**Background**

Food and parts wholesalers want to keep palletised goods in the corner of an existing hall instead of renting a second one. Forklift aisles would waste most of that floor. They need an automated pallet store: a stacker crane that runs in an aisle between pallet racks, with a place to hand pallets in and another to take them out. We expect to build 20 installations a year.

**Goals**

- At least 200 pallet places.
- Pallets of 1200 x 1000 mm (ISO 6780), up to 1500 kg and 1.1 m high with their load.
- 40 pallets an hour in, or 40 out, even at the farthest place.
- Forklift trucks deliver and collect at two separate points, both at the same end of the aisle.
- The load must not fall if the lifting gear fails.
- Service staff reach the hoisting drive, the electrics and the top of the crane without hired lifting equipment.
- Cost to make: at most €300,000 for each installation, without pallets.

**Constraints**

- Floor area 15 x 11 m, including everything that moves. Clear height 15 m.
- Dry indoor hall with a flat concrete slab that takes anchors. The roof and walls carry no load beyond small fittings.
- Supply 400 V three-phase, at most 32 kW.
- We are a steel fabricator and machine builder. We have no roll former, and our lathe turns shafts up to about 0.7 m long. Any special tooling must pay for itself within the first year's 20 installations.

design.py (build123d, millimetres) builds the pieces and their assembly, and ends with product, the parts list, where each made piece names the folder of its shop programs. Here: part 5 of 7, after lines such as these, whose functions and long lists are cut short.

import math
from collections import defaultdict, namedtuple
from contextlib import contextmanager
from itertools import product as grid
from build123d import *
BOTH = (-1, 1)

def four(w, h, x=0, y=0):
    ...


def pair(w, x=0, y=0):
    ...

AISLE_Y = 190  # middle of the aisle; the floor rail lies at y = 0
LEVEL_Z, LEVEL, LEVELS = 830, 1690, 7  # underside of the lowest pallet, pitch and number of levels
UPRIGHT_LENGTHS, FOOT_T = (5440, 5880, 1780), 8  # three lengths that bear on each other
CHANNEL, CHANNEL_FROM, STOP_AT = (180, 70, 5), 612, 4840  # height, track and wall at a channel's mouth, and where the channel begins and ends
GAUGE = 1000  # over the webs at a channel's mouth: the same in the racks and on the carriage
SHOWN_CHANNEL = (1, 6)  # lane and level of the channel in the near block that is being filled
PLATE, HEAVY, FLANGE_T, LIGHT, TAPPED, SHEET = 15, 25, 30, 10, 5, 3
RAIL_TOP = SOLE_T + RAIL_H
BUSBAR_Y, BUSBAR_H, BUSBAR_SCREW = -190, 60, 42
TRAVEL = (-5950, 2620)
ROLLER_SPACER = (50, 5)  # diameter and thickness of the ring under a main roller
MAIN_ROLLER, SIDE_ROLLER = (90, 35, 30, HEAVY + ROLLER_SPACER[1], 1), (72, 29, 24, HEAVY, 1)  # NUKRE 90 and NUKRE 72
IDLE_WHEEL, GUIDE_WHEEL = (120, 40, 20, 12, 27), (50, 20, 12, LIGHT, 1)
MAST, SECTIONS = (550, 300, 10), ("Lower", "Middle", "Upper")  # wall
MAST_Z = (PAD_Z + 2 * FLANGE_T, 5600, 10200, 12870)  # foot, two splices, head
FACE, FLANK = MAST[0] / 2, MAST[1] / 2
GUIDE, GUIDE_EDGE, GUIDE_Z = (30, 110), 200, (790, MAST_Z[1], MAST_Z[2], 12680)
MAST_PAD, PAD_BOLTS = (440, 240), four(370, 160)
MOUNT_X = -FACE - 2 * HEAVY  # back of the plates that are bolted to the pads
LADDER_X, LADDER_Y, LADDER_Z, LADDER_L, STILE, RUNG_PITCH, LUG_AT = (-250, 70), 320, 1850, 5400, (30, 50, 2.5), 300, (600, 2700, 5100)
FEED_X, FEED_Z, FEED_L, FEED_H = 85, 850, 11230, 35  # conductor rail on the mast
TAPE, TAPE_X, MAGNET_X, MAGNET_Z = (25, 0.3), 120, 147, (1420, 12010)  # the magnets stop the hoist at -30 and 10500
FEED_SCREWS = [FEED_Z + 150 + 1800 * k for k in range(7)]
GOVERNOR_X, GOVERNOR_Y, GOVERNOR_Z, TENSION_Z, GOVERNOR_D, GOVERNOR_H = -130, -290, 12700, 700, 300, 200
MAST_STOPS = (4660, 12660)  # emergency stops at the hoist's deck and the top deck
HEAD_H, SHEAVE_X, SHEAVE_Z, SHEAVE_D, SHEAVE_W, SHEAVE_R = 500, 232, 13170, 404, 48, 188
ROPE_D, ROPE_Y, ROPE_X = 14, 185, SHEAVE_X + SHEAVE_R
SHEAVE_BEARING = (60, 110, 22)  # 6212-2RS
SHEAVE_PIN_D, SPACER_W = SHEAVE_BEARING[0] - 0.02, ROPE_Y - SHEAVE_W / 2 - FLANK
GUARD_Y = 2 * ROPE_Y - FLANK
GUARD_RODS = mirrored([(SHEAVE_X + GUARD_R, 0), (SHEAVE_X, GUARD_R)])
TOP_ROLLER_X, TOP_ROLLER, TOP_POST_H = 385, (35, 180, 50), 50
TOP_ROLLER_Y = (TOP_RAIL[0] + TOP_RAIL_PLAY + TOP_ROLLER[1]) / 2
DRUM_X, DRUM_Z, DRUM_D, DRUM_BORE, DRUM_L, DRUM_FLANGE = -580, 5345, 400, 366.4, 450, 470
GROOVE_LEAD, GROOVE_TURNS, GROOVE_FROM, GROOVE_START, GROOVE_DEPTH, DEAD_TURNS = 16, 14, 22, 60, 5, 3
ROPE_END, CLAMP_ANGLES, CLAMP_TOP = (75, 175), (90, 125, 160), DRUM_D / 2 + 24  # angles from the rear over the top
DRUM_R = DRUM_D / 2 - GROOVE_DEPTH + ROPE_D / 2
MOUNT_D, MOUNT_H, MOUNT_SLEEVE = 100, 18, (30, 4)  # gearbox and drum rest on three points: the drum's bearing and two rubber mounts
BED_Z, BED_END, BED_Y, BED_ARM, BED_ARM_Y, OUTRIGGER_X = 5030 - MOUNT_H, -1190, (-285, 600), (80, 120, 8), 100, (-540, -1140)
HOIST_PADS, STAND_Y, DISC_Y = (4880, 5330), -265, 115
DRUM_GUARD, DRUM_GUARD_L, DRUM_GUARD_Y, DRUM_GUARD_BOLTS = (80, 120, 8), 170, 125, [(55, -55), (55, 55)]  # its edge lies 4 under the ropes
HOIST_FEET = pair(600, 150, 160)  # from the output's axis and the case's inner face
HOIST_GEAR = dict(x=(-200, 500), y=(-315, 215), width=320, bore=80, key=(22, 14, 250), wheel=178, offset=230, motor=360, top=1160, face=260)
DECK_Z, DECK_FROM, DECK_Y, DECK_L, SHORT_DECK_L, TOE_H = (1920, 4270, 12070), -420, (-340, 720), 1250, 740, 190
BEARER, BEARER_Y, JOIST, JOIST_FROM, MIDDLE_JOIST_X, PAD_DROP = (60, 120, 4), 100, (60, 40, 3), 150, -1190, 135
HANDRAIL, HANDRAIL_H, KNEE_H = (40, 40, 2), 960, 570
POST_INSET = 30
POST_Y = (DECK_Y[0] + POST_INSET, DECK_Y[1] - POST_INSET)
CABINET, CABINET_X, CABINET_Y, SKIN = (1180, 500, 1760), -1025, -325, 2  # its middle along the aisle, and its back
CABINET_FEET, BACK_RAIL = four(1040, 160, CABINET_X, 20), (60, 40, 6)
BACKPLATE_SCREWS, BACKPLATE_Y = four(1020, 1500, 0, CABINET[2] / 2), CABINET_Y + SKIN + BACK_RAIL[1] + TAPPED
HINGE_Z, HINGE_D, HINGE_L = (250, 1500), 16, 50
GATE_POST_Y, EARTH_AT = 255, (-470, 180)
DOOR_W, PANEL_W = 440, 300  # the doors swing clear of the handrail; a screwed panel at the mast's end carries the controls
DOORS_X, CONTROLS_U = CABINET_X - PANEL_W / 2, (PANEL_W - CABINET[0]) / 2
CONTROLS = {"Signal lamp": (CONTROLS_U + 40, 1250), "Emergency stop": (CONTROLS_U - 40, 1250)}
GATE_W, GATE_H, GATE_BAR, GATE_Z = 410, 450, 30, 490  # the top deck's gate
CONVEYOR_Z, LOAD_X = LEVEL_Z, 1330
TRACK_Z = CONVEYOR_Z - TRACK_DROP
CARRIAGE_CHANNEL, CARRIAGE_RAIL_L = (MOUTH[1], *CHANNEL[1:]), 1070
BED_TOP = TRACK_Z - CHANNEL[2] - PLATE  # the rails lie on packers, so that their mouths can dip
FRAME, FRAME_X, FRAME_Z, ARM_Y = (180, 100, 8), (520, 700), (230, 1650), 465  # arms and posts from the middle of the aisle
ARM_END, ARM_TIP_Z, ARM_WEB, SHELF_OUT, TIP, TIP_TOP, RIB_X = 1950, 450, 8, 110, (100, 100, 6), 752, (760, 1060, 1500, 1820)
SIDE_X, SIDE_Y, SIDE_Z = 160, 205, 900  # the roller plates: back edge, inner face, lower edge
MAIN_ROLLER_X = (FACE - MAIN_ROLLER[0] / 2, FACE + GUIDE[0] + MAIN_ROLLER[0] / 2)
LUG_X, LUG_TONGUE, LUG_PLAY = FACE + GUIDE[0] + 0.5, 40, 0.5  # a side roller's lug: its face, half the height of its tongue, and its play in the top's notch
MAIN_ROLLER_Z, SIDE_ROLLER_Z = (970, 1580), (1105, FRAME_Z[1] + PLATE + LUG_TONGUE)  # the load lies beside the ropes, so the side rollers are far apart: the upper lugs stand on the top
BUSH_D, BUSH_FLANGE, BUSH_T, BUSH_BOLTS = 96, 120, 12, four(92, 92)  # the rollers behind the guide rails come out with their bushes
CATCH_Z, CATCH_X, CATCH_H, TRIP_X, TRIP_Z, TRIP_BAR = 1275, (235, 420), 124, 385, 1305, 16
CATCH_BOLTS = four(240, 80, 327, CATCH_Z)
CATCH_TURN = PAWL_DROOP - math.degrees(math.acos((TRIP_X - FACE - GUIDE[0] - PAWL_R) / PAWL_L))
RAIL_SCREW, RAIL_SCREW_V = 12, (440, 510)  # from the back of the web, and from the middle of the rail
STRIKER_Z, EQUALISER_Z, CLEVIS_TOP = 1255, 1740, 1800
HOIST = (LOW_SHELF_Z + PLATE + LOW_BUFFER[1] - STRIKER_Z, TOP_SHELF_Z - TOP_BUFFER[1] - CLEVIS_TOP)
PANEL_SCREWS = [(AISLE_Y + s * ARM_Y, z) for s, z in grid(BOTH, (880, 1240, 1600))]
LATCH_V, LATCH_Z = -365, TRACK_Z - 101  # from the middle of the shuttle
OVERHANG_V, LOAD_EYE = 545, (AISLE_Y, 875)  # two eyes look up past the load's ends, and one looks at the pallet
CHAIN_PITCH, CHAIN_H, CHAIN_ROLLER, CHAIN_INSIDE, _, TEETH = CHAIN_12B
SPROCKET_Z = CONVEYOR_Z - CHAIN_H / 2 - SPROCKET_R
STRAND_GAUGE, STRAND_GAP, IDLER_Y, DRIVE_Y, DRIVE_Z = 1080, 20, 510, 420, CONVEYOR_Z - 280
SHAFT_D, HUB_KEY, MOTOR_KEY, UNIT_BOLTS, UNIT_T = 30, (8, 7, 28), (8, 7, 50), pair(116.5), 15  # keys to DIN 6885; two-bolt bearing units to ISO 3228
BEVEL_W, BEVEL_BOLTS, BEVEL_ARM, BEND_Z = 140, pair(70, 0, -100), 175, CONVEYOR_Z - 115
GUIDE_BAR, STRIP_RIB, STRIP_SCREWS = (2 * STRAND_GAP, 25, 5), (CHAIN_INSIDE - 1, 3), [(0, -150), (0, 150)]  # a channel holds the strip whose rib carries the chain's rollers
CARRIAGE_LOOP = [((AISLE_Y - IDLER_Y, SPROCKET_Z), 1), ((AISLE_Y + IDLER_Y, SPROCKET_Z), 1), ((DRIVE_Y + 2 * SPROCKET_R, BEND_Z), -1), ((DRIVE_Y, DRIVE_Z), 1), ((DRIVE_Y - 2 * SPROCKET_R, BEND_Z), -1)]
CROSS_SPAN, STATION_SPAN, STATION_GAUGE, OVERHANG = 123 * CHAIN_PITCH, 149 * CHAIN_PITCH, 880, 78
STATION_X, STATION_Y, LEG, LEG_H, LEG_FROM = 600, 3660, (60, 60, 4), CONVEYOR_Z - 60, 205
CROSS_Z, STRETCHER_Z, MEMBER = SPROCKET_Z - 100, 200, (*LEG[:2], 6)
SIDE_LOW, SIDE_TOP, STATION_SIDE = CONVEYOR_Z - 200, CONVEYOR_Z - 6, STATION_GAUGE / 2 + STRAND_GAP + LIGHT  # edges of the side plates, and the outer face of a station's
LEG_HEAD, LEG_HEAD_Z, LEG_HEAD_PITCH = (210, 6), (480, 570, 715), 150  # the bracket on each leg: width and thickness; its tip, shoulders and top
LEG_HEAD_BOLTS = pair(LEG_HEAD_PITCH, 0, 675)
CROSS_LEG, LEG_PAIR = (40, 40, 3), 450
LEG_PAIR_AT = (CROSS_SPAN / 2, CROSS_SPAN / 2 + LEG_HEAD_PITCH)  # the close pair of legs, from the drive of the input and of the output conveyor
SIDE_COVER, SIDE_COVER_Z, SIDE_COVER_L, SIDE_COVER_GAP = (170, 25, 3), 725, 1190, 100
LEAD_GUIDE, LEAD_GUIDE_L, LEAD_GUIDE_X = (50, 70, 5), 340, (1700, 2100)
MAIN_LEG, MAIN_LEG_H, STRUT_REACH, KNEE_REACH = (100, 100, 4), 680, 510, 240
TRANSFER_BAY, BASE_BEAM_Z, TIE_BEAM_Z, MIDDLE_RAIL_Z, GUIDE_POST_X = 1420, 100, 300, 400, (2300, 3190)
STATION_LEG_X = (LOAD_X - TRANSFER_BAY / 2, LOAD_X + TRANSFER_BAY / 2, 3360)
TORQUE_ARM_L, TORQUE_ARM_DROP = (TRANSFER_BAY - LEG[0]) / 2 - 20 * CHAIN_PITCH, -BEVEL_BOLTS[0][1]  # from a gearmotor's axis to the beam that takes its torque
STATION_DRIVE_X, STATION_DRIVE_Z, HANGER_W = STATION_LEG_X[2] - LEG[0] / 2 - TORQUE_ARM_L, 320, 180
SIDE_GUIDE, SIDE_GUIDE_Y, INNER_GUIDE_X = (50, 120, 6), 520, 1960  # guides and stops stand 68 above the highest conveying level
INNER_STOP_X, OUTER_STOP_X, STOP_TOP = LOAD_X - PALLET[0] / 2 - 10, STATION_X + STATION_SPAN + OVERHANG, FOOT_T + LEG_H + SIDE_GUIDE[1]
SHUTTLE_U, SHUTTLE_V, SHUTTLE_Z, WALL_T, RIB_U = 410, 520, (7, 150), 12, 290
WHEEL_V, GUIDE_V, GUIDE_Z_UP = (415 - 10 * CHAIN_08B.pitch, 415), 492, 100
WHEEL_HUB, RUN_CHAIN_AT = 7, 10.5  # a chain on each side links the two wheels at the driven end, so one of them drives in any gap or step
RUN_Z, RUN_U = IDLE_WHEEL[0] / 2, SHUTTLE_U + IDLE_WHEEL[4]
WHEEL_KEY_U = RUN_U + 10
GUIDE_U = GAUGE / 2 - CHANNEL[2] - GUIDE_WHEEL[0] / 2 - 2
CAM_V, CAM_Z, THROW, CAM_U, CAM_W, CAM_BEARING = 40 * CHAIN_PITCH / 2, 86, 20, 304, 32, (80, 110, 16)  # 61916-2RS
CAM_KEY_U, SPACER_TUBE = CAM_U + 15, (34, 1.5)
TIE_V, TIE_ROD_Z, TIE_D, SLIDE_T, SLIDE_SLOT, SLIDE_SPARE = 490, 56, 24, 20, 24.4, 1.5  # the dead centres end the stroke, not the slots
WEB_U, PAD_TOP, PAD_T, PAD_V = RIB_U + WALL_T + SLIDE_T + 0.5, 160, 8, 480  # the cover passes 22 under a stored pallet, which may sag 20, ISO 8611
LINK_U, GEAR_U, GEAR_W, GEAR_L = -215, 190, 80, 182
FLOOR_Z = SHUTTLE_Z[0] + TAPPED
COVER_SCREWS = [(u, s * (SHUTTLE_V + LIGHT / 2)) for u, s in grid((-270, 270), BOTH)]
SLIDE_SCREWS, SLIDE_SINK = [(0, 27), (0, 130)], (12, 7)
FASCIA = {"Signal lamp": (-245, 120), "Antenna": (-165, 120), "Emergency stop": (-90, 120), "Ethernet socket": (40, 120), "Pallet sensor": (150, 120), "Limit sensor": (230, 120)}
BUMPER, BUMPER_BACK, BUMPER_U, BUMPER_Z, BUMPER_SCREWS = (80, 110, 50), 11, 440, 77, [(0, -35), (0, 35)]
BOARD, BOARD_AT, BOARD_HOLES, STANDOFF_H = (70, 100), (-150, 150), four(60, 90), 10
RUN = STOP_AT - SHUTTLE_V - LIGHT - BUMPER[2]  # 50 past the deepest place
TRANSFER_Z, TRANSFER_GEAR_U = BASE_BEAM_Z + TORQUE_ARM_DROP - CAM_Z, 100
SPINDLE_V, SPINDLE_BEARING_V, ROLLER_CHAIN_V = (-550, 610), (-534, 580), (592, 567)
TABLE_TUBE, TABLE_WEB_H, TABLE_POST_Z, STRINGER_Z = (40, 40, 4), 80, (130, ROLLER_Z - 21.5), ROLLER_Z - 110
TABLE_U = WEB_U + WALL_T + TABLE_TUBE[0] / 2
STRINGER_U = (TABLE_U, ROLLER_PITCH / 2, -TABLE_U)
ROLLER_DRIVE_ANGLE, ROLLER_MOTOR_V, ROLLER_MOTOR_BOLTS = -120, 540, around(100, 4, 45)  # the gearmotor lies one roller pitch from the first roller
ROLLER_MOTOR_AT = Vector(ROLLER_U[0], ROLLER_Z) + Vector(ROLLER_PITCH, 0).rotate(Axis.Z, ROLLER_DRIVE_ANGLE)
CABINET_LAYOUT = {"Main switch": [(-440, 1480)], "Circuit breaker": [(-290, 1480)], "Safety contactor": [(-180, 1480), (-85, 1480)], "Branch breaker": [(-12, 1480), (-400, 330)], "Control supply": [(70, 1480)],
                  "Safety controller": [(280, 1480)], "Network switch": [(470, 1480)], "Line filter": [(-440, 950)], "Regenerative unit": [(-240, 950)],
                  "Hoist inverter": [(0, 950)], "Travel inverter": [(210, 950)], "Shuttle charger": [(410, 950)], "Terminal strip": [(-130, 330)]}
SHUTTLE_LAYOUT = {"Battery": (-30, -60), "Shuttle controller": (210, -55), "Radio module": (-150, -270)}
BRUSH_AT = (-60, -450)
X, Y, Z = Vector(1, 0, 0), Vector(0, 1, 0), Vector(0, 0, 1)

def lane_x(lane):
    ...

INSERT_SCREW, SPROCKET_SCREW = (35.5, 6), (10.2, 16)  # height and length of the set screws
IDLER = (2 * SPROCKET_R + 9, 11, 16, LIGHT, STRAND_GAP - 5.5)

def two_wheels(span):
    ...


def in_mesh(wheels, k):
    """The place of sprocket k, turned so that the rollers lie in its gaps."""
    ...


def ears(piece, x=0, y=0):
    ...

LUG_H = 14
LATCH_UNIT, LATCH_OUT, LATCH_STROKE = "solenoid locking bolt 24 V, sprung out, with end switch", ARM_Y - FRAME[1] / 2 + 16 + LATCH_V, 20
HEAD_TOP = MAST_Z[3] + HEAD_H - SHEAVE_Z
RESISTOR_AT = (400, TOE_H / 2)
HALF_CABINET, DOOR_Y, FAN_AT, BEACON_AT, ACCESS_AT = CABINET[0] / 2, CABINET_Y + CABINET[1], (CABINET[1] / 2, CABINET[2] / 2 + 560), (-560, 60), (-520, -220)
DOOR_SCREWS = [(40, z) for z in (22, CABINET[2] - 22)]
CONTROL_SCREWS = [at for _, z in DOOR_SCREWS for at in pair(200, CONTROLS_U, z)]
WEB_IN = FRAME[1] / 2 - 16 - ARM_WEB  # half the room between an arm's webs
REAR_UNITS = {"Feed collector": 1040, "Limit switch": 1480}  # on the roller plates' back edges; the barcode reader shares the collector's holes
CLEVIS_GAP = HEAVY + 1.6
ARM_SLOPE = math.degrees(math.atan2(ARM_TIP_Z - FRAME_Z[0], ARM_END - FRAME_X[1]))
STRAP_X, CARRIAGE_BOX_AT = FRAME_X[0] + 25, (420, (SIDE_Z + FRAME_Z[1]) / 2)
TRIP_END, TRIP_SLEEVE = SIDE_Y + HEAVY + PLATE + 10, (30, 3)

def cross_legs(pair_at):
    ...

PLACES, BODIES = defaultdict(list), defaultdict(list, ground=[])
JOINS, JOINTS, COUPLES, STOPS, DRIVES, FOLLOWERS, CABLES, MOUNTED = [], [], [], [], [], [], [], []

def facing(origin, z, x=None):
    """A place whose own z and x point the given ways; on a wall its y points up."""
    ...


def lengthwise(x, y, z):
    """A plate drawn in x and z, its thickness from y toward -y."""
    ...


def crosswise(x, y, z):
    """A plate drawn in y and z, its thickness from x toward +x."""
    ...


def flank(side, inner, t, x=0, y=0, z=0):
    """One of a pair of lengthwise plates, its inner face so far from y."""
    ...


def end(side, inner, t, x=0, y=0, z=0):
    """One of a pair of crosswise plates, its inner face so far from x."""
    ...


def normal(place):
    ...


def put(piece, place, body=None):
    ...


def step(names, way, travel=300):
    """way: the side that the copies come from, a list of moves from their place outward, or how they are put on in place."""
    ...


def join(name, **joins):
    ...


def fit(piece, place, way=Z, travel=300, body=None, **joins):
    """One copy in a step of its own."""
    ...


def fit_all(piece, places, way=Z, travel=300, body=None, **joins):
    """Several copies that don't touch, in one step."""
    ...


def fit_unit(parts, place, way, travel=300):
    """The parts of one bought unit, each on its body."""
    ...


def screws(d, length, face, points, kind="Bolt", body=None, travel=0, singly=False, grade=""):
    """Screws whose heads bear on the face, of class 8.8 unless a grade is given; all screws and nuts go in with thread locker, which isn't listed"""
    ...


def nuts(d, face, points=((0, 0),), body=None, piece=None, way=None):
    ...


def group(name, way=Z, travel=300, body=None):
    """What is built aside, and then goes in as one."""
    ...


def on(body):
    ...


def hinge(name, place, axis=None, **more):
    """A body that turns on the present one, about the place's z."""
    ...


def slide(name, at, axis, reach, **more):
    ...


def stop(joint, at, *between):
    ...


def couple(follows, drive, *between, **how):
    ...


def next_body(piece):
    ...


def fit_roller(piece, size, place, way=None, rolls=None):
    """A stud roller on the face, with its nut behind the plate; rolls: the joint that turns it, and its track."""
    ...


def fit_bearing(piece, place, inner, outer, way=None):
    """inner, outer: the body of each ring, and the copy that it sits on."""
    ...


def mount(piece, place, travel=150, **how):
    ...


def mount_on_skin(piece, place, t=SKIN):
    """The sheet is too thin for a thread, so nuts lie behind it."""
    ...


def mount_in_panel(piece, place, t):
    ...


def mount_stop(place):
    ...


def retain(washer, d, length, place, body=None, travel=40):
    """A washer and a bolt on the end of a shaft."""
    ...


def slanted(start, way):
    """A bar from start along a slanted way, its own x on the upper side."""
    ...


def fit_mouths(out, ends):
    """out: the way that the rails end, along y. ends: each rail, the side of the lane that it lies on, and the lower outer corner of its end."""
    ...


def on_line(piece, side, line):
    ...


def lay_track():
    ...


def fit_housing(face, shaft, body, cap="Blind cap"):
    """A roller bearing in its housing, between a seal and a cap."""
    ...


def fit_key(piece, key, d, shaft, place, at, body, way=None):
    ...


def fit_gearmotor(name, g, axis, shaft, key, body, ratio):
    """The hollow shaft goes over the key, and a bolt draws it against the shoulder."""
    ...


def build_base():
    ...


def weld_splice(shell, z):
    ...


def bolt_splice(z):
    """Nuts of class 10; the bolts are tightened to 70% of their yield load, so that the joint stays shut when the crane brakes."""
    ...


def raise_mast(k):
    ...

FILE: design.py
def build_head():
    with group("head", Z, 500):
        collar = fit("Head collar", Pos(0, 0, MAST_Z[3]))
        weld_splice(collar, MAST_Z[3])
        sides = fit_all("Head side", [flank(s, FLANK - PLATE, PLATE, z=SHEAVE_Z) for s in BOTH], weld=collar)
        fit_all("Head web", [crosswise(x - LIGHT / 2, 0, SHEAVE_Z) for x in (LIGHT / 2 - FACE, 0, FACE - LIGHT / 2)], Z, 500, weld=sides)
        for s, side in zip(BOTH, sides):
            fit("Head rib", facing((-s * LIGHT / 2, 0, SHEAVE_Z), X * s), Y * s, weld=side)
        top = SHEAVE_Z + HEAD_TOP
        fit_all("Roller bar", [Pos(0, 0, top) * Rot(0, 0, turn) for turn in (0, 180)], weld=sides)
        spots = four(2 * TOP_ROLLER_X, 2 * TOP_ROLLER_Y)  # sideways the mast leans on the top rail between these rollers
        fit_all("Roller post", [Pos(x, y, top + HEAVY) for x, y in spots])
        screws(16, 45, facing((0, 0, top), -Z), spots)
        for x, y in spots:
            place = Pos(x, y, top + HEAVY + TOP_POST_H)
            fit_unit({"Top roller hub": None, "Top roller": hinge(next_body("Top roller"), place)}, place, Z)
            retain("Wheel washer", 12, 25, place * Pos(0, 0, TOP_ROLLER[2]))
        fit_all("Sheave pin", [lengthwise(s * SHEAVE_X, 0, SHEAVE_Z) for s in BOTH], Y, 500)
        for x, s in grid((SHEAVE_X, -SHEAVE_X), BOTH):
            place = facing((x, s * ROPE_Y, SHEAVE_Z), Y * s)
            body = hinge(next_body("Sheave"), place, -Y)
            fit("Sheave spacer", place * Pos(0, 0, -SHEAVE_W / 2 - SPACER_W), Y * s, 100)
            with group(f"{body} with bearings", Y * s, 100):
                sheave = fit("Sheave", place, body=body)
                inside = SHEAVE_W / 2 - SHEAVE_BEARING[2]
                fit_bearing("Sheave bearing", place * Rot(180, 0, 0) * Pos(0, 0, inside), (None, None), (body, sheave))
                fit("Bearing spacer", place * Pos(0, 0, -inside), Y * s, 100)
                fit_bearing("Sheave bearing", place * Pos(0, 0, inside), (None, None), (body, sheave))
            fit("Sheave spacer", place * Pos(0, 0, SHEAVE_W / 2), Y * s, 100)
        fit("Sheave keeper", facing((0, GUARD_Y, SHEAVE_Z), Y), Y)
        screws(16, 35, facing((0, GUARD_Y + LIGHT, SHEAVE_Z), Y), pair(2 * SHEAVE_X))
        for s in BOTH:
            retain("Pin washer", 16, 35, lengthwise(s * SHEAVE_X, -GUARD_Y, SHEAVE_Z))
    bolt_splice(MAST_Z[3])
    fit_all("Rope guard rod", [lengthwise(x, GUARD_Y, SHEAVE_Z + z) for x, z in GUARD_RODS], -Y, 500)
    screws(8, 20, facing((0, GUARD_Y + LIGHT, SHEAVE_Z), Y), GUARD_RODS)


def hang_ladder_and_feed():
    fit("Code tape", Pos(TAPE_X, FLANK + TAPE[1] / 2, FEED_Z), [Y * 5, X * -40, Y * 120], glue=[f"{name} mast-1" for name in SECTIONS])
    for n in range(2):
        z = LADDER_Z + n * LADDER_L
        with group(f"ladder {n + 1}", [Z * (3 if n else 100), Y * 100]):
            stiles = fit_all("Ladder stile", [Pos(x, LADDER_Y, z) * Rot(0, 0, 90 - 90 * s) for s, x in zip(BOTH, LADDER_X)])
            fit_all("Ladder rung", [crosswise(LADDER_X[0] + STILE[0] / 2, LADDER_Y, z + at) for at in range(RUNG_PITCH // 2, LADDER_L, RUNG_PITCH)], Y, 100, weld=stiles)
        for s, x in zip(BOTH, LADDER_X):
            screws(8, 16, facing((x - s * (STILE[0] / 2 - STILE[2]), LADDER_Y, z), X * s), [(0, at) for at in LUG_AT], "Cap screw", travel=45)
    fit("Mast feed", Pos(FEED_X, -FLANK, FEED_Z) * Rot(0, 0, 180), [X * -110, Y * -90])
    screws(6, 12, lengthwise(FEED_X + BUSBAR_SCREW, -FLANK - 4, 0), [(0, z) for z in FEED_SCREWS], "Cap screw")


def build_hoist():
    under = BED_Z - PLATE
    with group("hoist bracket", -X, 500):
        plate = fit("Hoist plate", crosswise(MOUNT_X, 0, HOIST_PADS[0]))
        arms = fit_all("Hoist arm", [crosswise(BED_END, s * BED_ARM_Y, under - BED_ARM[1] / 2) for s in BOTH], -X, weld=plate)
        riggers = fit_all("Outrigger", [lengthwise(x, BED_Y[1] - LIGHT, under - BED_ARM[1] / 2) for x in OUTRIGGER_X], Y, weld=arms[1])
        bed = fit("Hoist bed", Pos(0, 0, under), -X, 1000, weld=[plate, *arms, *riggers])
        fit("Hoist fascia", lengthwise(0, BED_Y[1], under), Y, weld=[bed, *riggers])
        fit("Drum stand", lengthwise(DRUM_X, STAND_Y + PLATE, DRUM_Z), weld=bed)
    for z in HOIST_PADS:
        screws(20, 45, facing((MOUNT_X, 0, z), -X), PAD_BOLTS, travel=130, singly=True)
    axis, feet = facing((DRUM_X, 0, DRUM_Z), Y), [Pos(DRUM_X - x, HOIST_GEAR["face"] + y, under - MOUNT_H) for x, y in HOIST_FEET]
    fit_all("Gearbox mount", [foot * Pos(0, 0, MOUNT_H + PLATE) for foot in feet])
    with group("winch", [Y * 70, Z * 800]):
        with on(hinge("drum", axis)):
            shaft = fit("Drum drive shaft", axis)
            tail = fit("Drum tail shaft", axis, -Y, 50, press=shaft)
            outs = [facing(axis.position, Y * s) for s in BOTH]
            discs = [fit("Drum disc", out * Pos(0, 0, DISC_Y), normal(out), 500, weld=core) for out, core in zip(outs, (tail, shaft))]
            barrel = fit("Drum barrel", axis, -Y, 600, weld=discs)
            for out, core in zip(outs, (tail, shaft)):  # discs and flanges are welded to the shaft all round, with fillets of 10
                fit("Drum flange", out * Pos(0, 0, DRUM_L / 2), normal(out), 450, weld=[barrel, core])
            ropes = fit_all("Rope end", [axis * Rot(0, 0, ROPE_END[0]) * Pos(0, 0, s * GROOVE_FROM) for s in BOTH], (-X).rotate(Axis.Y, sum(ROPE_END) / 2), 100)
            for place in (axis * Rot(0, 0, angle) for angle in CLAMP_ANGLES):  # with the dead turns, three clamps hold 80 kN a rope
                fit("Rope clamp", place, Plane(place).x_dir, 60, clamp=ropes)
                screws(16, 45, place * crosswise(CLAMP_TOP, 0, 0), [(0, 0)])
        motor = fit_gearmotor("Hoist", HOIST_GEAR, axis, shaft, "Drum key", "drum", 60)
    fit_housing(lengthwise(DRUM_X, STAND_Y, DRUM_Z), tail, "drum")
    for piece in ("Mount sleeve", "Gearbox mount"):
        fit_all(piece, feet, -Z, 200)
    for foot in feet:
        retain("Shaft washer", 20, 90, foot * Rot(180, 0, 0), travel=200)
    for y in (s * DRUM_GUARD_Y for s in BOTH):
        fit("Drum guard", facing((DRUM_X + DRUM_GUARD[2] / 2, y, BED_Z), Y), [X * -300, Z * 700])
        screws(10, 20, facing((DRUM_X + DRUM_GUARD[2] / 2, y, BED_Z + DRUM_GUARD[2]), Z, -X), DRUM_GUARD_BOLTS)
    couple("drum", "hoist", ratio=-math.degrees(1 / DRUM_R), cable=True)
    DRIVES.append({"joint": "hoist", "by": motor, "rated": 33300, "peak": 55000, "speed": 520, "brake": True})  # 120 N m x 60 x 0.94 on a radius of 0.202 m


def fit_gate(place, post):
    body = hinge("gate", place, -Z, range=[0, 90], holds_by="hand")
    parts = fit_unit({"Gate hinge": None, "Gate": body}, place, -Y, 100)
    join(parts[0], weld=post)
    for at in (0, 90):
        stop(body, at, *parts)


def build_platform(k):
    z, size, length = DECK_Z[k], "Short" if k == 2 else "Long", SHORT_DECK_L if k == 2 else DECK_L
    back, under = DECK_FROM - length, z - SHEET
    with group(f"platform {k + 1}", -X, 1500):
        plate = fit("Platform plate", crosswise(MOUNT_X, 0, z - PAD_DROP))
        bearers = fit_all(f"{size} bearer", [facing((MOUNT_X, s * BEARER_Y, under - JOIST[1] - BEARER[1] / 2), -X) for s in BOTH], -X, weld=plate)
        lines = (DECK_FROM - JOIST_FROM, back + JOIST[0] / 2, MIDDLE_JOIST_X)[:2 if k == 2 else 3]
        joists = fit_all("Joist", [lengthwise(x, DECK_Y[1], under - JOIST[1] / 2) for x in lines], weld=bearers)
        stubs = fit_all("Post bearer", [facing((DECK_FROM, y, under - JOIST[1] / 2), -X) for y in POST_Y], X, weld=joists[0])
        deck = fit(f"{size} deck", Pos(0, 0, under), weld=joists + stubs)
        xs = (back + POST_INSET, DECK_FROM - POST_INSET)
        heights = (z + TOE_H + HANDRAIL[0] / 2, z + KNEE_H, z + HANDRAIL_H - HANDRAIL[0] / 2)
        rear = [] if k else [fit("Railing post", Pos(xs[0], GATE_POST_Y, z), weld=deck)]
        for y in POST_Y if k else POST_Y[1:]:
            posts = fit_all("Railing post", [Pos(x, y, z) for x in xs], weld=deck)
            fit_all(f"{size} handrail", [crosswise(xs[0] + HANDRAIL[0] / 2, y, h) for h in heights], Y, 100, weld=posts)
            rear.append(posts[0])
        fit_all("Back handrail" if k else "Walkway handrail", [lengthwise(xs[0], POST_Y[1] - HANDRAIL[0] / 2, h) for h in heights], -X, weld=rear)
        fit("Toe board", crosswise(back - SHEET, 0, under), -X, weld=deck)
        if k == 2:
            fit_gate(Pos(xs[1], POST_Y[1] - HANDRAIL[0] / 2 - GATE_BAR / 2 - 15, z + GATE_Z), posts[1])
        if k == 1:
            fit("Floor grommet", Pos(0, 0, z), Z, 60, press=deck)
        if k == 0:
            mount_on_skin("Braking resistor", facing((back - SHEET, RESISTOR_AT[0], under + RESISTOR_AT[1]), -X), SHEET)
    screws(20, 45, facing((MOUNT_X, 0, z - PAD_DROP), -X), PAD_BOLTS, travel=80, singly=True)


CABINET_Z = DECK_Z[0] + SKIN
BACKPLATE = facing((CABINET_X, BACKPLATE_Y, CABINET_Z), Y)


def build_cabinet():
    top = CABINET_Z + CABINET[2]
    walls = [crosswise(CABINET_X - HALF_CABINET, CABINET_Y, CABINET_Z), facing((CABINET_X + HALF_CABINET, CABINET_Y, top), -X, Y)]
    knuckles = [[Pos(DOORS_X + s * (DOOR_W - HINGE_D / 2), DOOR_Y + HINGE_D / 2, CABINET_Z + z) for z in HINGE_Z] for s in BOTH]
    with group("cabinet", [Z * 250, Y * -600]):
        floor = fit("Cabinet floor", Pos(0, 0, DECK_Z[0]))
        back = fit("Cabinet back", facing((CABINET_X, CABINET_Y, CABINET_Z), Y), weld=floor)
        earth(BACKPLATE * Pos(EARTH_AT[0], 45, -BACK_RAIL[1] - TAPPED), back, in_cabinet((*EARTH_AT, LUG_H), "yz", 45, LUG_H - BACK_RAIL[1] - TAPPED))
        fit_all("Backplate rail", [facing((CABINET_X, CABINET_Y + SKIN + BACK_RAIL[1] / 2, CABINET_Z + z), X, -Z) for _, z in BACKPLATE_SCREWS[:2]], Y, weld=back)
        sides = fit_all("Cabinet side", walls, Z, 2000, weld=[floor, back])
        roof = fit("Cabinet roof", Pos(0, 0, top), weld=[back, *sides])
        for (_, z), lid in zip(DOOR_SCREWS, (floor, roof)):
            fit("Door sill", lengthwise(CABINET_X, DOOR_Y, CABINET_Z + z), Y, weld=lid)
        fit_all("Hinge pin", knuckles[0], Y, weld=sides[0])
        fit("Floor grommet", Pos(0, 0, CABINET_Z), Z, 60, press=floor)
        fit("Roof grommet", Pos(0, 0, top + SKIN), press=roof)
        fit("Backplate", BACKPLATE * Pos(0, 0, -TAPPED), Y, 600)
        screws(6, 12, BACKPLATE, BACKPLATE_SCREWS, "Cap screw")
        for piece, spots in CABINET_LAYOUT.items():
            for spot in spots:
                mount(piece, BACKPLATE * Pos(*spot), travel=600)
        earth(BACKPLATE * Pos(*EARTH_AT), "Backplate-1", in_cabinet(terminal("Main switch", -1, -40, LUG_H), "yxyx", 1370, -525, *EARTH_AT[::-1]))
        for wall in walls:
            mount_on_skin("Filter fan", wall * Pos(*FAN_AT) * Rot(0, 180, 0))
        mount_on_skin("Beacon", Pos(*BEACON_AT, top + SKIN))
        mount_on_skin("Access point", Pos(*ACCESS_AT, top + SKIN))
    screws(10, 20, Pos(0, 0, CABINET_Z), CABINET_FEET, travel=300)
    nuts(10, facing((0, 0, DECK_Z[0] - SHEET), -Z), [(x, -y) for x, y in CABINET_FEET], way=[Z * -15, Y * 80, Z * -250])

    def earth_leaf(leaf, u, along, depth):
        earth(BACKPLATE * facing((u, EARTH_AT[1], DOOR_Y - BACKPLATE_Y), -Z), leaf, in_cabinet(terminal("Terminal strip", -1, along, 50), "yzxz", EARTH_AT[1], depth, u, DOOR_Y - BACKPLATE_Y - LUG_H))

    front = facing((CABINET_X, DOOR_Y + TAPPED, CABINET_Z), Y)
    with group("switch panel with controls", [Y * 60, Z * 1000, Y * 800]):
        panel = fit("Switch panel", front * Pos(0, 0, -TAPPED))
        fit_all("Hinge pin", knuckles[1], Y, weld=panel)
        earth_leaf(panel, CONTROLS_U, -100, 390)
        for piece, spot in CONTROLS.items():
            mount_in_panel(piece, front * Pos(*spot), TAPPED)
        mount("Switch handle", front * Pos(*CABINET_LAYOUT["Main switch"][0]))
    screws(5, 12, front, CONTROL_SCREWS, "Cap screw")
    doors = (facing((DOORS_X, DOOR_Y, CABINET_Z), Y), facing((DOORS_X, DOOR_Y, top), Y, X))
    for s, door, places in zip(BOTH, doors, knuckles):
        with group(next_body("Cabinet door"), [Z * 28, Y * 35, Z * 1000, Y * 800]):
            leaf = fit("Cabinet door", door)
            fit_all("Hinge socket", places, Y, weld=leaf)
            earth_leaf(leaf, PANEL_W / 2 - s * (DOOR_W - 160), -70 - 15 * s, 375 - 15 * s)
        screws(5, 8, door * Pos(0, 0, SHEET), DOOR_SCREWS, "Cap screw")


def lock_hub(place, screw, body):
    screws(6, screw[1], place * crosswise(SHAFT_D / 2 + screw[1], 0, screw[0]), [(0, 0)], "Set screw", body)


def fit_sprocket(place, way, body):
    name = fit("Sprocket", place, way, 200, body)
    lock_hub(place, SPROCKET_SCREW, body)
    return name


def fit_bearing_units(axis, half, body, inward=False):
    """Two flanged units on a shaft, their feet so far from its middle; gives the faces that their bolts bear on."""
    faces = []
    for s in BOTH:
        place = axis * Pos(0, 0, s * half) * Rot(180 * ((s < 0) != inward), 0, 0)
        fit_unit({"Bearing unit": None, "Bearing insert": body}, place, normal(axis) * s, 150)
        lock_hub(place, INSERT_SCREW, body)
        faces.append(place * Pos(0, 0, UNIT_T))
    return faces


def fit_conveyor_shaft(name, piece, gauge, axis, mesh, way, motor):
    """A shaft with two sprockets and two bearing units; motor: the place of its gearmotor."""
    body, turned_axis, along = hinge(name, axis), axis * Rot(mesh.orientation), normal(axis)
    with group(f"{name} shaft", way, 400):
        shaft = fit(piece, turned_axis, body=body)
        fit_key("Motor key", MOTOR_KEY, SHAFT_D, shaft, turned_axis, 0, body)
        parts = [put("Conveyor motor", motor), put("Conveyor motor output", turned_axis, body)]
        step(parts, along, 750)
        DRIVES.append({"joint": name, "by": parts, "rated": 188, "peak": 340, "speed": 215, "brake": True})  # 5 N m x 40 x 0.94, 0.19 m/s; 15 kN on the wear strips ask 115
        sprockets = []
        for s in BOTH:
            fit_key("Hub key", HUB_KEY, SHAFT_D, shaft, turned_axis, s * gauge / 2, body)
            sprockets.append(fit_sprocket(turned_axis * Pos(0, 0, s * gauge / 2), along * s, body))
        faces = fit_bearing_units(axis, gauge / 2 + STRAND_GAP + LIGHT, body)
    for face in faces:
        screws(10, 25, face, UNIT_BOLTS, "Cap screw")
    screws(10, 25, motor * Pos(0, 0, BEVEL_W / 2 + LIGHT), BEVEL_BOLTS, "Cap screw")
    return sprockets


def fit_strand(piece, wheels, driven, plane, side, joint, sprocket):
    """A chain over the driven sprocket, and an idler for each of its other wheels."""
    idlers = {k: fit_roller("Idler", IDLER, plane * in_mesh(wheels, k) * Rot(0, 90 + 90 * side, 0) * Pos(0, 0, -STRAND_GAP)) for k in range(len(wheels)) if k != driven}
    loop = fit(piece, plane, "threaded")
    for k, (body, idler) in idlers.items():
        couple(body, joint, idler, sprocket, belt=loop, crossed=wheels[k][1] < 0)
    return loop


CARRIAGE_MOTOR = facing((LOAD_X, DRIVE_Y, DRIVE_Z), -X)
CHAIN_BED = CONVEYOR_Z - (CHAIN_H + CHAIN_ROLLER) / 2 - STRIP_RIB[1] - GUIDE_BAR[1]
EYE_PLATE = facing((FRAME_X[1] - 42, *LOAD_EYE), X, Z)


def fit_wear_strip(kind, place, way=Z):
    strip = fit(f"{kind} wear strip", place, way, 40)
    screws(6, 20, place * lengthwise(0, 0, 0), STRIP_SCREWS, "Cap screw")
    return strip


def weld_carriage():
    middle = sum(FRAME_X) / 2
    posts = fit_all("Frame post", [Pos(middle, AISLE_Y + s * ARM_Y, FRAME_Z[0]) for s in BOTH])
    beams = fit_all("Frame beam", [lengthwise(middle, AISLE_Y + ARM_Y - FRAME[1] / 2, z) for z in (SIDE_Z + FRAME[1] / 2, FRAME_Z[1] - FRAME[1] / 2)], X, weld=posts)
    fit("Box strap", crosswise(STRAP_X, *CARRIAGE_BOX_AT), -X, weld=beams)
    fit("Eye bracket", EYE_PLATE * Pos(0, 0, -TAPPED), -Z, weld=beams[0])
    plates = []
    for s in BOTH:
        plates.append(fit("Roller plate", flank(s, SIDE_Y, HEAVY), -X, weld=beams))
        fit("Roller lug", facing((LUG_X, 0, SIDE_ROLLER_Z[0]), X, Y * s), Y * s, weld=plates[-1])
    fit("Striker", Pos(0, 0, STRIKER_Z), -X, 500, weld=plates)
    top = fit("Carriage top", Pos(0, 0, FRAME_Z[1]), weld=[*posts, beams[1], *plates])
    for s, plate in zip(BOTH, plates):
        fit("Roller lug", facing((LUG_X, 0, SIDE_ROLLER_Z[1]), X, Y * s), Y * s, weld=[plate, top])
    fit_all("Clevis plate", [end(s, CLEVIS_GAP / 2, PLATE, ROPE_X, 0, EQUALISER_Z) for s in BOTH], weld=top)
    shelves, tips = [], []
    for s, post in zip(BOTH, posts):
        y = AISLE_Y + s * ARM_Y
        webs = fit_all("Arm web", [flank(e * s, WEB_IN, ARM_WEB, y=y) for e in BOTH], X, weld=post)
        fit("Arm sole", Pos(FRAME_X[1], y, FRAME_Z[0] + 15) * Rot(0, -ARM_SLOPE, 0) * Pos(0, 0, -LIGHT), -Z, weld=webs)
        shelves.append(fit("Arm shelf", facing((0, y, BED_TOP - LIGHT * (s > 0)), Z * s), X, 1400, weld=[post, *webs]))
        fit_all("Arm rib", [facing((x - s * ARM_WEB / 2, y + s * (WEB_IN + ARM_WEB), BED_TOP - LIGHT), X * s) for x in RIB_X], Y * s, weld=[webs[1], shelves[-1]])
        fit_all("Rail packer", [Pos(LOAD_X + e * GAUGE / 2, AISLE_Y + s * sum(RAIL_SCREW_V) / 2, BED_TOP) * Rot(0, 0, 90 + 90 * e) for e in BOTH], weld=shelves[-1])
        tips.append(fit("Tip post", Pos(ARM_END + TIP[0] / 2, y, ARM_TIP_Z), X, weld=[*webs, shelves[-1]]))
        fit("Tip cap", Pos(ARM_END + TIP[0] / 2, y, TIP_TOP), weld=tips[-1])
    fit("Carriage motor arm", CARRIAGE_MOTOR * Pos(0, 0, BEVEL_W / 2), -Y, weld=webs[0])
    fit("Front beam", lengthwise(ARM_END + TIP[0] / 2, AISLE_Y + ARM_Y - TIP[0] / 2, TIP_TOP - TIP[0] / 2), X, weld=tips)
    for s in BOTH:
        plate = fit("Strand plate", end(s, STRAND_GAUGE / 2 + STRAND_GAP, LIGHT, LOAD_X), weld=shelves)
        fit("Carriage chain guide", lengthwise(LOAD_X + s * STRAND_GAUGE / 2, AISLE_Y, CHAIN_BED), X * -s, weld=plate)


def fit_carriage_conveyor():
    for place in PLACES["Carriage chain guide"]:
        fit_wear_strip("Carriage", place)
    sprockets = fit_conveyor_shaft("conveyor", "Wide shaft", STRAND_GAUGE, crosswise(LOAD_X, DRIVE_Y, DRIVE_Z), in_mesh(CARRIAGE_LOOP, 3), [Z * -62, Y * -120, Z * -400], CARRIAGE_MOTOR)
    for s, sprocket in zip(BOTH, sprockets):
        fit_strand("Carriage chain", CARRIAGE_LOOP, 3, crosswise(LOAD_X + s * STRAND_GAUGE / 2, 0, 0), s, "conveyor", sprocket)
        x, z = LOAD_X + s * GAUGE / 2, BED_TOP + PLATE
        with group(next_body("Shuttle rail")):
            rail = fit("Shuttle rail", facing((x, AISLE_Y, z + CARRIAGE_CHANNEL[0] / 2), Y, Z * -s))
            for out in BOTH:
                fit_mouths(out, [(rail, s, (x, AISLE_Y + out * CARRIAGE_RAIL_L / 2, z))])
    screws(8, 16, Pos(LOAD_X, AISLE_Y, TRACK_Z), [p for v in RAIL_SCREW_V for p in four(GAUGE - 2 * RAIL_SCREW, 2 * v)], "Cap screw")


def fit_safety_gear():
    body = hinge("safety catch", lengthwise(TRIP_X, 0, TRIP_Z), Y, range=[0, CATCH_TURN])
    for s, hand in zip(BOTH, ("Right", "Left")):
        fit_unit({f"{hand} safety gear": None, f"{hand} safety pawl": body}, lengthwise(0, s * (SIDE_Y + HEAVY), 0), Y * s, 150)
        screws(16, 35, facing((0, s * (SIDE_Y + HEAVY + PLATE), 0), Y * s), [(-s * x, z) for x, z in CATCH_BOLTS])
    with group("trip linkage", -Y, 700, body):
        rod = fit("Trip bar", lengthwise(TRIP_X, TRIP_END, TRIP_Z))
        fit("Trip lever", lengthwise(TRIP_X, GOVERNOR_Y + LIGHT / 2, TRIP_Z), -Y, weld=rod)
        fit("Trip sleeve", lengthwise(TRIP_X, -TRIP_END, TRIP_Z), Y, 600)
    retain("Small washer", 8, 20, facing((TRIP_X, TRIP_END, TRIP_Z), Y), body)
    stop(body, 0, "Right safety pawl-1", "Right safety gear-1")
    stop(body, CATCH_TURN, "Right safety pawl-1", "Lower guide rail-1")


def fit_equaliser():
    place = crosswise(ROPE_X, 0, EQUALISER_Z)
    with group("equaliser with sockets", Z, 300, hinge("equaliser", place, range=[-4, 4], holds_by="load")):
        fit("Equaliser", place * Pos(0, 0, -HEAVY / 2))
        fit_all("Wedge socket", [place * Pos(*p) for p in pair(2 * ROPE_Y)])
        screws(20, 90, facing((ROPE_X - 22, 0, EQUALISER_Z), -X), pair(2 * ROPE_Y))
        nuts(20, place * Pos(0, 0, 22), pair(2 * ROPE_Y))
    face = place * Pos(0, 0, CLEVIS_GAP / 2 + PLATE)
    fit("Load pin", face, X, 100)
    screws(8, 20, face * Pos(0, 0, 8), pair(76))


def fit_main_roller(face, track):
    fit("Roller spacer", face, normal(face), 70)
    fit_roller("Main roller", MAIN_ROLLER, face * Pos(0, 0, ROLLER_SPACER[1]), rolls=track)


def build_carriage():
    with group("carriage", Z, 5500, slide("hoist", (FACE + GUIDE[0] / 2, 0, CATCH_Z), Z, HOIST)):
        weld_carriage()
        for n, s in enumerate(BOTH, 1):
            track = ("hoist", f"Lower guide rail-{n}")
            for z in MAIN_ROLLER_Z:
                rear, front = (facing((x, s * SIDE_Y, z), Y * -s) for x in MAIN_ROLLER_X)
                fit_main_roller(front, track)
                with group(next_body("Roller bush"), Y * s, 150):
                    fit("Roller bush", rear * Rot(0, 180, 0))
                    fit_main_roller(rear, track)
                screws(10, 30, rear * Rot(0, 180, 0) * Pos(0, 0, HEAVY + BUSH_T), BUSH_BOLTS)
            for z in SIDE_ROLLER_Z:
                fit_roller("Side roller", SIDE_ROLLER, facing((LUG_X, s * (GUIDE_EDGE + SIDE_ROLLER[0] / 2), z), -X), [X * -55, Y * (150 * s)], track)
        fit_safety_gear()
        fit_equaliser()
        fit_carriage_conveyor()
        back = [facing((SIDE_X, s * (SIDE_Y + HEAVY / 2), 0), -X) for s in BOTH]
        mount("Feed collector", back[0] * Pos(0, REAR_UNITS["Feed collector"]))
        mount("Barcode reader", back[1] * Pos(0, REAR_UNITS["Feed collector"]))
        mount("Limit switch", back[1] * Pos(0, REAR_UNITS["Limit switch"]))
        mount_earthed("Carriage box", crosswise(STRAP_X + TAPPED, *CARRIAGE_BOX_AT), (0, 230), "Box strap-1")
        mount("Charging plate", Pos(LOAD_X + BRUSH_AT[0], AISLE_Y + BRUSH_AT[1], BED_TOP) * Rot(0, 0, 90))
        for s in BOTH:
            mount("Flat sensor", Pos(LOAD_X, AISLE_Y + s * OVERHANG_V, BED_TOP) * Rot(0, 0, 90))
        mount("Light barrier", EYE_PLATE)
        wall = facing((LOAD_X + 100, AISLE_Y - ARM_Y + WEB_IN + ARM_WEB, LATCH_Z), Y)
        latch = fit_unit({"Latch solenoid": None, "Latch bolt": slide("latch", wall.position + Y * LATCH_OUT, Z, [0, LATCH_STROKE])}, wall, Y, 100)
        screws(5, 8, wall * Pos(0, 0, SHEET), ears("Latch solenoid"), "Cap screw", travel=30, singly=True)
        for at in (0, LATCH_STROKE):
            stop("latch", at, *latch)
        DRIVES.append({"joint": "latch", "by": latch, "rated": 30, "peak": 60, "speed": 100})
        fit("Front panel", crosswise(FRAME_X[1], 0, 0), X)
        screws(6, 12, crosswise(FRAME_X[1] + SHEET, 0, 0), PANEL_SCREWS, "Cap screw")
    stop("hoist", HOIST[0], "Striker-1", "Low buffer-1")
    stop("hoist", HOIST[1], "Clevis plate-1", "Top buffer-1")


SHUTTLE = Pos(LOAD_X, AISLE_Y, TRACK_Z)

SHUTTLE_ENDS = [SHUTTLE * facing((0, s * SHUTTLE_V, 0), Y * s) for s in BOTH]
RUN_MOTOR, LIFT_MOTOR = SHUTTLE * facing((GEAR_U, WHEEL_V[0], RUN_Z), -X), SHUTTLE * crosswise(GEAR_U, -CAM_V, CAM_Z)


def at_channel(lane, level):
    """Travel and hoist that line the carriage's rails up with a channel. Each is taught on site, and the hoist levels again as the ropes' load changes."""
    return {"travel": lane_x(lane) - LOAD_X, "hoist": LEVEL_Z + level * LEVEL - CONVEYOR_Z}


def weld_shuttle():
    floor = fit("Shuttle floor", SHUTTLE * Pos(0, 0, SHUTTLE_Z[0]))
    ribs = fit_all("Shuttle rib", [SHUTTLE * end(s, RIB_U, WALL_T) for s in BOTH], weld=floor)
    fit_all("Gearmotor bracket", [SHUTTLE * lengthwise(0, v, 0) for v in (WHEEL_V[0] - GEAR_L, GEAR_L + ARM_WEB - CAM_V)], weld=[floor, ribs[1]])
    ends = fit_all("Shuttle end", SHUTTLE_ENDS, weld=[floor, *ribs])
    for s in BOTH:
        side = fit("Shuttle side", SHUTTLE * end(s, SHUTTLE_U - WALL_T, WALL_T), X * s, weld=[floor, *ends])
        for e, plate in zip(BOTH, ends):
            fit("Guide wheel bracket", SHUTTLE * facing((0, e * GUIDE_V, GUIDE_Z_UP - LIGHT / 2), Z * (s * e), X * s) * Pos(0, 0, -LIGHT / 2), X * s, weld=[side, plate])


def bolt_flat_gearmotor(place):
    screws(8, 20, place * facing((GEAR_L + ARM_WEB, 0, 0), X, Z), pair(44))


def fit_running_gear():
    axis = SHUTTLE * crosswise(0, WHEEL_V[0], RUN_Z)
    body = hinge("shuttle axle", axis)
    for n, s in enumerate(BOTH, 1):
        for v in (-WHEEL_V[1], -WHEEL_V[0]):
            fit_roller("Idle wheel", IDLE_WHEEL, SHUTTLE * facing((s * SHUTTLE_U, v, RUN_Z), X * s), rolls=("shuttle", f"Shuttle rail-{n}"))
        for e in BOTH:
            fit_roller("Guide wheel", GUIDE_WHEEL, SHUTTLE * Pos(s * GUIDE_U, e * GUIDE_V, GUIDE_Z_UP))
    with group("shuttle axle with gearmotor"):
        axle = fit("Shuttle axle", axis, body=body)
        fit_key("Motor key", MOTOR_KEY, SHAFT_D, axle, axis, GEAR_U, body)
        motor = [put("Run motor", RUN_MOTOR), put("Run motor output", axis * Pos(0, 0, GEAR_U), body)]
        step(motor, X, 600)
        faces = fit_bearing_units(axis, SHUTTLE_U - WALL_T, body, inward=True)
    for face in faces:
        screws(10, 25, face, UNIT_BOLTS, "Cap screw")
    bolt_flat_gearmotor(RUN_MOTOR)
    for s in BOTH:
        place, outer = (SHUTTLE * facing((s * SHUTTLE_U, v, RUN_Z), X * s) for v in WHEEL_V)
        fit("Wheel spacer", place * Pos(0, 0, WHEEL_HUB) * Rot(180, 0, 0), X * s, 100, body)
        fit_key("Motor key", MOTOR_KEY, SHAFT_D, axle, axis, s * WHEEL_KEY_U, body)
        wheel = fit("Drive wheel", place, X * s, 100, body)
        retain("Wheel washer", 12, 25, place * Pos(0, 0, IDLE_WHEEL[4] + IDLE_WHEEL[1]), body)
        follower, second = fit_roller("Chain wheel", IDLE_WHEEL, outer)
        loop = fit("Run chain", SHUTTLE * crosswise(s * (SHUTTLE_U + RUN_CHAIN_AT), WHEEL_V[0], RUN_Z), "threaded")
        couple(follower, body, second, wheel, belt=loop, ratio=s)
    couple(body, "shuttle", wheel, "Shuttle rail-2", friction=True)
    DRIVES.append({"joint": "shuttle", "by": motor, "rated": 1050, "peak": 2100, "speed": 1000, "brake": True})  # 3.5 N m x 19 x 0.95 on a radius of 0.06 m


def fit_eccentrics(frame, joints, shaft_piece, motor_piece, gear_u):
    """Four slides, and two chained shafts with two eccentrics each; gives the gearmotor's parts and the rings that lift."""
    for s in BOTH:
        faces = [frame * facing((s * (RIB_U + WALL_T), e * TIE_V, 0), X * s) for e in BOTH]
        fit_all("Lift slide", faces)
        for face in faces:
            screws(6, 20, face * Pos(0, 0, SLIDE_T - SLIDE_SINK[1]), SLIDE_SCREWS, "Cap screw", travel=45)
    sprockets, rings, across = [], [], Plane(frame).x_dir
    for e, name in zip(BOTH, joints):
        axis = frame * crosswise(0, e * CAM_V, CAM_Z) * Rot(0, 0, 180)  # keys and eccentrics point down
        hinge(name, axis, **({"range": [0, 180]} if e < 0 else {}))
        with group(f"{name} with eccentrics"):
            shaft = fit(shaft_piece, axis, body=name)
            if e < 0:
                fit_key("Motor key", MOTOR_KEY, SHAFT_D, shaft, axis, gear_u, name)
                motor = [put(motor_piece, frame * crosswise(gear_u, -CAM_V, CAM_Z)), put(f"{motor_piece} output", axis * Pos(0, 0, gear_u), name)]
                step(motor, across, 500)
            fit_key("Hub key", HUB_KEY, SHAFT_D, shaft, axis, LINK_U, name)
            sprockets.append(fit_sprocket(axis * Pos(0, 0, LINK_U), -across, name))
            faces = fit_bearing_units(axis, RIB_U, name, inward=True)
            for s in BOTH:
                hub = axis * Rot(0, 90 - 90 * s, 0) * Pos(0, 0, CAM_U)
                fit("Cam spacer", hub * Rot(180, 0, 0), across * s, 100, name)
                fit_key("Hub key", HUB_KEY, SHAFT_D, shaft, axis, s * CAM_KEY_U, name)
                place = hub * Pos(0, THROW)
                cam = fit("Eccentric", place, across * s, 100, name)
                seat = place * Pos(0, 0, CAM_W - CAM_BEARING[2])
                with on(name):
                    rings.append(fit_bearing("Cam bearing", seat, (name, cam), (hinge(f"cam ring {len(PLACES['Eccentric'])}", seat), None))[1])
                retain("Wheel washer", 12, 25, hub * Pos(0, 0, CAM_W), name)
        for face in faces:
            screws(10, 25, face, UNIT_BOLTS, "Cap screw")
    loop = fit("Lift chain", frame * crosswise(LINK_U, -CAM_V, CAM_Z), "threaded")
    couple(*joints[::-1], *sprockets[::-1], belt=loop, ratio=1)
    return motor, rings


def fit_tie_rods(frame, side=1):
    fit_all("Tie rod", [frame * crosswise(0, e * TIE_V, TIE_ROD_Z) for e in BOTH], Plane(frame).x_dir * side, 900)


def screw_tie_rods(frame, side):
    screws(12, 30, frame * facing((side * (WEB_U + WALL_T), 0, TIE_ROD_Z), X * side), pair(2 * TIE_V), "Cap screw")


def fit_lift():
    motor, rings = fit_eccentrics(SHUTTLE, ("lift", "second cam shaft"), "Cam shaft", "Lift motor", GEAR_U)
    bolt_flat_gearmotor(LIFT_MOTOR)
    DRIVES.append({"joint": "lift", "by": motor, "rated": 385, "peak": 600, "speed": 95, "brake": True})  # 2.39 N m x 190 x 0.85; 15 kN on the throw ask 300
    with on(slide("pads", (SHUTTLE * Pos(0, 0, TIE_ROD_Z)).position, Z, [0, 2 * THROW])):
        fit_tie_rods(SHUTTLE)
        for s in BOTH:
            with group(next_body("Lift pad"), [X * (8 * s), Z * 300]):
                web = fit("Pad web", SHUTTLE * end(s, WEB_U, WALL_T))
                fit("Lift pad", SHUTTLE * Pos(0, 0, PAD_TOP - PAD_T) * Rot(0, 0, 90 - 90 * s), weld=web)
            screw_tie_rods(SHUTTLE, s)
    FOLLOWERS.append({"joint": "pads", "between": ["Pad web-1", rings[0]], "toward": -1})


def build_shuttle():
    with on("hoist"), group("shuttle", Y, 1300, slide("shuttle", (SHUTTLE * Pos(0, 0, RUN_Z)).position, Y, [-RUN, RUN], after=at_channel(*SHOWN_CHANNEL), lifts_off=True)):
        weld_shuttle()
        for face in SHUTTLE_ENDS:
            for piece, spot in FASCIA.items():
                mount_in_panel(piece, face * Pos(*spot, LIGHT), LIGHT)
            for at in pair(2 * BUMPER_U, 0, BUMPER_Z):
                fit("Bumper", face * Pos(*at, LIGHT), normal(face))
                screws(6, 20, face * Pos(*at, LIGHT + BUMPER_BACK), BUMPER_SCREWS, "Cap screw")
        mount("Charging brush", SHUTTLE * Pos(*BRUSH_AT, FLOOR_Z) * Rot(0, 0, 90))
        fit_running_gear()
        fit_lift()
        for piece, spot in SHUTTLE_LAYOUT.items():
            mount(piece, SHUTTLE * Pos(*spot, FLOOR_Z))
        board = SHUTTLE * Pos(*BOARD_AT, FLOOR_Z)
        fit_all("Standoff", [board * Pos(*p) for p in BOARD_HOLES])
        fit("Interface board", board * Pos(0, 0, STANDOFF_H))
        screws(3, 6, board * Pos(0, 0, STANDOFF_H + 1.6), BOARD_HOLES, "Cap screw")
        fit("Shuttle cover", SHUTTLE * Pos(0, 0, SHUTTLE_Z[1]))
        screws(5, 8, SHUTTLE * Pos(0, 0, SHUTTLE_Z[1] + SHEET), COVER_SCREWS, "Cap screw")
    for n, s in zip((1, 4), BOTH):
        stop("shuttle", s * RUN, f"Bumper-{n}", on_line("Channel stop", s, (*SHOWN_CHANNEL, -1)))


def erect_crane():
    lay_track()
    with on(slide("travel", (0, 0, RAIL_TOP), X, TRAVEL)):
        build_base()
        raise_mast(0)
        build_carriage()
        raise_mast(1)
        raise_mast(2)
        build_head()
        hang_ladder_and_feed()
        for z in MAST_STOPS:
            mount_stop(facing((-FACE, 0, z), -X))
        build_hoist()
        build_platform(0)
        build_cabinet()
        build_platform(1)
        build_platform(2)
        build_shuttle()


def stand(piece, place, foot="Leg foot"):
    """A leg on its anchored foot."""
    MOUNTED.append(fit(foot, place, Z, 40))
    return fit(piece, place * Pos(0, 0, FOOT_T), weld=MOUNTED[-1])


def weld_chain_beds(kind, frame, span, gauge, sides, xs):
    """Cross members at xs between two sides, and a guide for each strand; gives the members and the guides' places."""
    members = fit_all(f"{kind} member", [frame * lengthwise(x, gauge / 2 + STRAND_GAP, CROSS_Z) for x in xs], weld=sides)
    beds = [frame * crosswise(span / 2, s * gauge / 2, CHAIN_BED) for s in BOTH]
    for place, side in zip(beds, sides):
        fit(f"{kind} chain guide", place, weld=side)
    return members, beds


def fit_chains(kind, name, frame, gauge, beds, loop, driven, way, motor_way):
    """Wear strips, drive shaft and two strands along the frame's x; driven: which wheel of the loop the shaft turns."""
    strips = [fit_wear_strip(kind, place, [normal(place) * 80, Z * 200]) for place in beds]
    at = (loop[driven][0][0], 0, SPROCKET_Z + loop[driven][0][1])
    shaft = "Wide shaft" if gauge == STRAND_GAUGE else "Narrow shaft"
    sprockets = fit_conveyor_shaft(name, shaft, gauge, frame * lengthwise(*at), in_mesh(loop, driven), way, frame * facing(at, Y, motor_way))
    planes = [frame * lengthwise(0, -s * gauge / 2, SPROCKET_Z) for s in BOTH]
    chains = [fit_strand(f"{kind} chain", loop, driven, plane, s, name, sprocket) for s, plane, sprocket in zip(BOTH, planes, sprockets)]
    for strand, strip in zip(chains, reversed(strips)):
        join(strand, rests=strip)
    return chains


def mount_end_eye(frame, x):
    """It stops a pallet short of the end, which goes on only when the next place is there and free."""
    mount("Flat sensor", frame * Pos(x, 0, CROSS_Z + MEMBER[1] / 2))


def build_cross_conveyor(name, side):
    """From the station to the aisle, driven at the station's end."""
    frame = Pos(LOAD_X, AISLE_Y + side * (CHANNEL_FROM + OVERHANG + CROSS_SPAN), 0) * Rot(0, 0, -90 * side)
    xs, out, sides = cross_legs(LEG_PAIR_AT[side > 0]), STRAND_GAUGE / 2 + STRAND_GAP + LIGHT, []
    for x in xs:
        legs = [stand("Cross leg", frame * Pos(x, s * (out - CROSS_LEG[1] / 2), 0)) for s in BOTH]
        fit("Cross stretcher", frame * lengthwise(x, out - CROSS_LEG[1], STRETCHER_Z), Z, 700, weld=legs)
        for s, leg in zip(BOTH, legs):
            fit("Leg head", frame * flank(s, out, LEG_HEAD[1], x), weld=leg)
    for s in BOTH:
        sides.append(fit("Cross side", frame * flank(s, out - LIGHT, LIGHT)))
        screws(10, 20, frame * facing((0, s * (out + LEG_HEAD[1]), 0), Y * s), [(-s * x + a, z) for x, (a, z) in grid(xs, LEG_HEAD_BOLTS)])
        if side < 0:
            fit_all("Side cover", [frame * facing((x, s * out + s * SIDE_COVER[1], SIDE_COVER_Z), X * -s, -Z) for x, _ in pair(SIDE_COVER_L + SIDE_COVER_GAP, CROSS_SPAN / 2)], weld=sides[-1])
        else:
            fit_all("Lead guide", [frame * facing((x, s * (out + LEAD_GUIDE[0]), SIDE_TOP - 10), X * -s, Y * -s) for x in LEAD_GUIDE_X], weld=sides[-1])
    members, beds = weld_chain_beds("Cross", frame, CROSS_SPAN, STRAND_GAUGE, sides, xs)
    fit("Station motor arm", frame * lengthwise(0, BEVEL_W / 2 + LIGHT, SPROCKET_Z), weld=members[0])
    for x in (xs[0], xs[-1]):
        mount_end_eye(frame, x)
    fit_chains("Cross", name, frame, STRAND_GAUGE, beds, two_wheels(CROSS_SPAN), 1, Z, -Z)


def prop(piece, post, foot, way, reach):
    """A strut at 45 degrees from a foot plate up to the face of a post; foot: the point under that face."""
    start = foot + way * reach
    MOUNTED.append(fit("Leg foot", facing(start, Z, Z.cross(way)), Z, 40))
    fit(piece, slanted(start + Z * FOOT_T, Z - way), Z + way, 30, weld=[post, MOUNTED[-1]])


def weld_station(y, side, frame, transfer):
    """The underframe in two bays, the sides, guides and stops; gives the places of the chain guides."""
    (rear, middle, front), out, legs, sides, guides = STATION_LEG_X, STATION_SIDE + LEG[1] / 2, {}, [], {}
    for e in BOTH:
        place = Pos(rear, y + e * (STATION_SIDE + MAIN_LEG[1] / 2), 0) * Rot(0, 0, 90)
        legs[e] = [stand("Main leg", place, "Main foot"), *(stand("Conveyor leg", Pos(x, y + e * out, 0)) for x in (middle, front))]
        fit("Leg cap", place * Pos(0, 0, FOOT_T + MAIN_LEG_H), weld=legs[e][0])
        if e == side:
            prop("Station strut", legs[e][0], place.position - X * (MAIN_LEG[0] / 2), -X, STRUT_REACH)

    def stretcher(k, z):
        return fit("Station stretcher", lengthwise(STATION_LEG_X[k], y + STATION_SIDE, z), Z, 800, weld=[legs[e][k] for e in BOTH])

    beams = [stretcher(k, z) for k, z in enumerate((BASE_BEAM_Z, BASE_BEAM_Z, STATION_DRIVE_Z - TORQUE_ARM_DROP))]
    fit_all("Transfer cheek", [transfer * end(s, RIB_U, WALL_T) for s in BOTH], Z, 800, weld=beams[:2])
    for k in (1, 2):
        stretcher(k, MIDDLE_RAIL_Z)
    fit("Torque arm", transfer * crosswise(TRANSFER_GEAR_U + BEVEL_W / 2, -CAM_V, CAM_Z), weld=beams[0])
    fit("Torque arm", facing((STATION_DRIVE_X, y + BEVEL_W / 2, STATION_DRIVE_Z), Y), -X, weld=beams[2])
    for e in BOTH:
        fit("Leg tie", crosswise(rear + MAIN_LEG[0] / 2, y + e * out, TIE_BEAM_Z), Z, 700, weld=legs[e][:2])
        rail = fit("Middle rail", crosswise(middle + LEG[0] / 2, y + e * out, MIDDLE_RAIL_Z), Z, 700, weld=legs[e][1:])
        fit("Knee brace", slanted(Vector(middle + LEG[0] / 2, y + e * out, MIDDLE_RAIL_Z - LEG[1] / 2 - KNEE_REACH), X + Z), X - Z, 30, weld=[legs[e][1], rail])
        posts = fit_all("Guide post", [Pos(x, y + e * (STATION_SIDE + HANDRAIL[1] / 2), MIDDLE_RAIL_Z + LEG[1] / 2) for x in GUIDE_POST_X], weld=rail)
        legs[e] += posts
        hanger = fit("Drive hanger", flank(e, STATION_SIDE - LIGHT, LIGHT, STATION_DRIVE_X, y, STATION_DRIVE_Z), weld=rail)
        sides.append(fit("Station side", frame * flank(e, STATION_SIDE - LIGHT, LIGHT), weld=[*legs[e], hanger]))
    _, beds = weld_chain_beds("Station", frame, STATION_SPAN, STATION_GAUGE, sides, [x - STATION_X for x in STATION_LEG_X])
    for e, plate in zip(BOTH, sides):
        piece, start = ("Outer side guide", INNER_STOP_X) if e == side else ("Inner side guide", INNER_GUIDE_X)
        guides[e] = fit(piece, facing(((start + OUTER_STOP_X) / 2, y + e * SIDE_GUIDE_Y, FOOT_T + LEG_H), X * -e), Z, 60, weld=[plate, *legs[e][1:]])
        fit("Outer pallet stop", facing((OUTER_STOP_X + PLATE / 2, y, 0), X * e) * Pos(0, 0, -PLATE / 2), X, 50, weld=[plate, guides[e]])
    fit("Inner pallet stop", facing((INNER_STOP_X - PLATE / 2, y, 0), X * -side) * Pos(0, 0, -PLATE / 2), weld=[*sides, guides[side]])
    return beds


def weld_table(frame):
    webs = [fit("Table web", frame * end(-1, WEB_U, WALL_T))]
    ends = [v + s * (LIGHT + TABLE_TUBE[1] / 2) for v, s in zip(SPINDLE_V, BOTH)]
    posts = fit_all("Table post", [frame * Pos(-TABLE_U, v, TABLE_POST_Z[0]) for v in ends], weld=webs[0])
    cheeks = [fit("Roller cheek", frame * facing((0, v, 0), Y * s), weld=post) for v, s, post in zip(SPINDLE_V, BOTH, posts)]
    posts = [fit("Table post", frame * Pos(TABLE_U, v, TABLE_POST_Z[0]), -Z, weld=cheek) for v, cheek in zip(ends, cheeks)]
    webs.append(fit("Table web", frame * end(1, WEB_U, WALL_T), -Z, weld=posts))
    stringers = fit_all("Table stringer", [frame * lengthwise(u, SPINDLE_V[1], STRINGER_Z) for u in STRINGER_U], weld=cheeks)
    fit("Roller motor plate", frame * ROLLER_MOTOR, -Z, 160, weld=stringers[:2])
    return webs


ROLLER_MOTOR = facing((ROLLER_MOTOR_AT.X, ROLLER_MOTOR_V, ROLLER_MOTOR_AT.Y), Y)
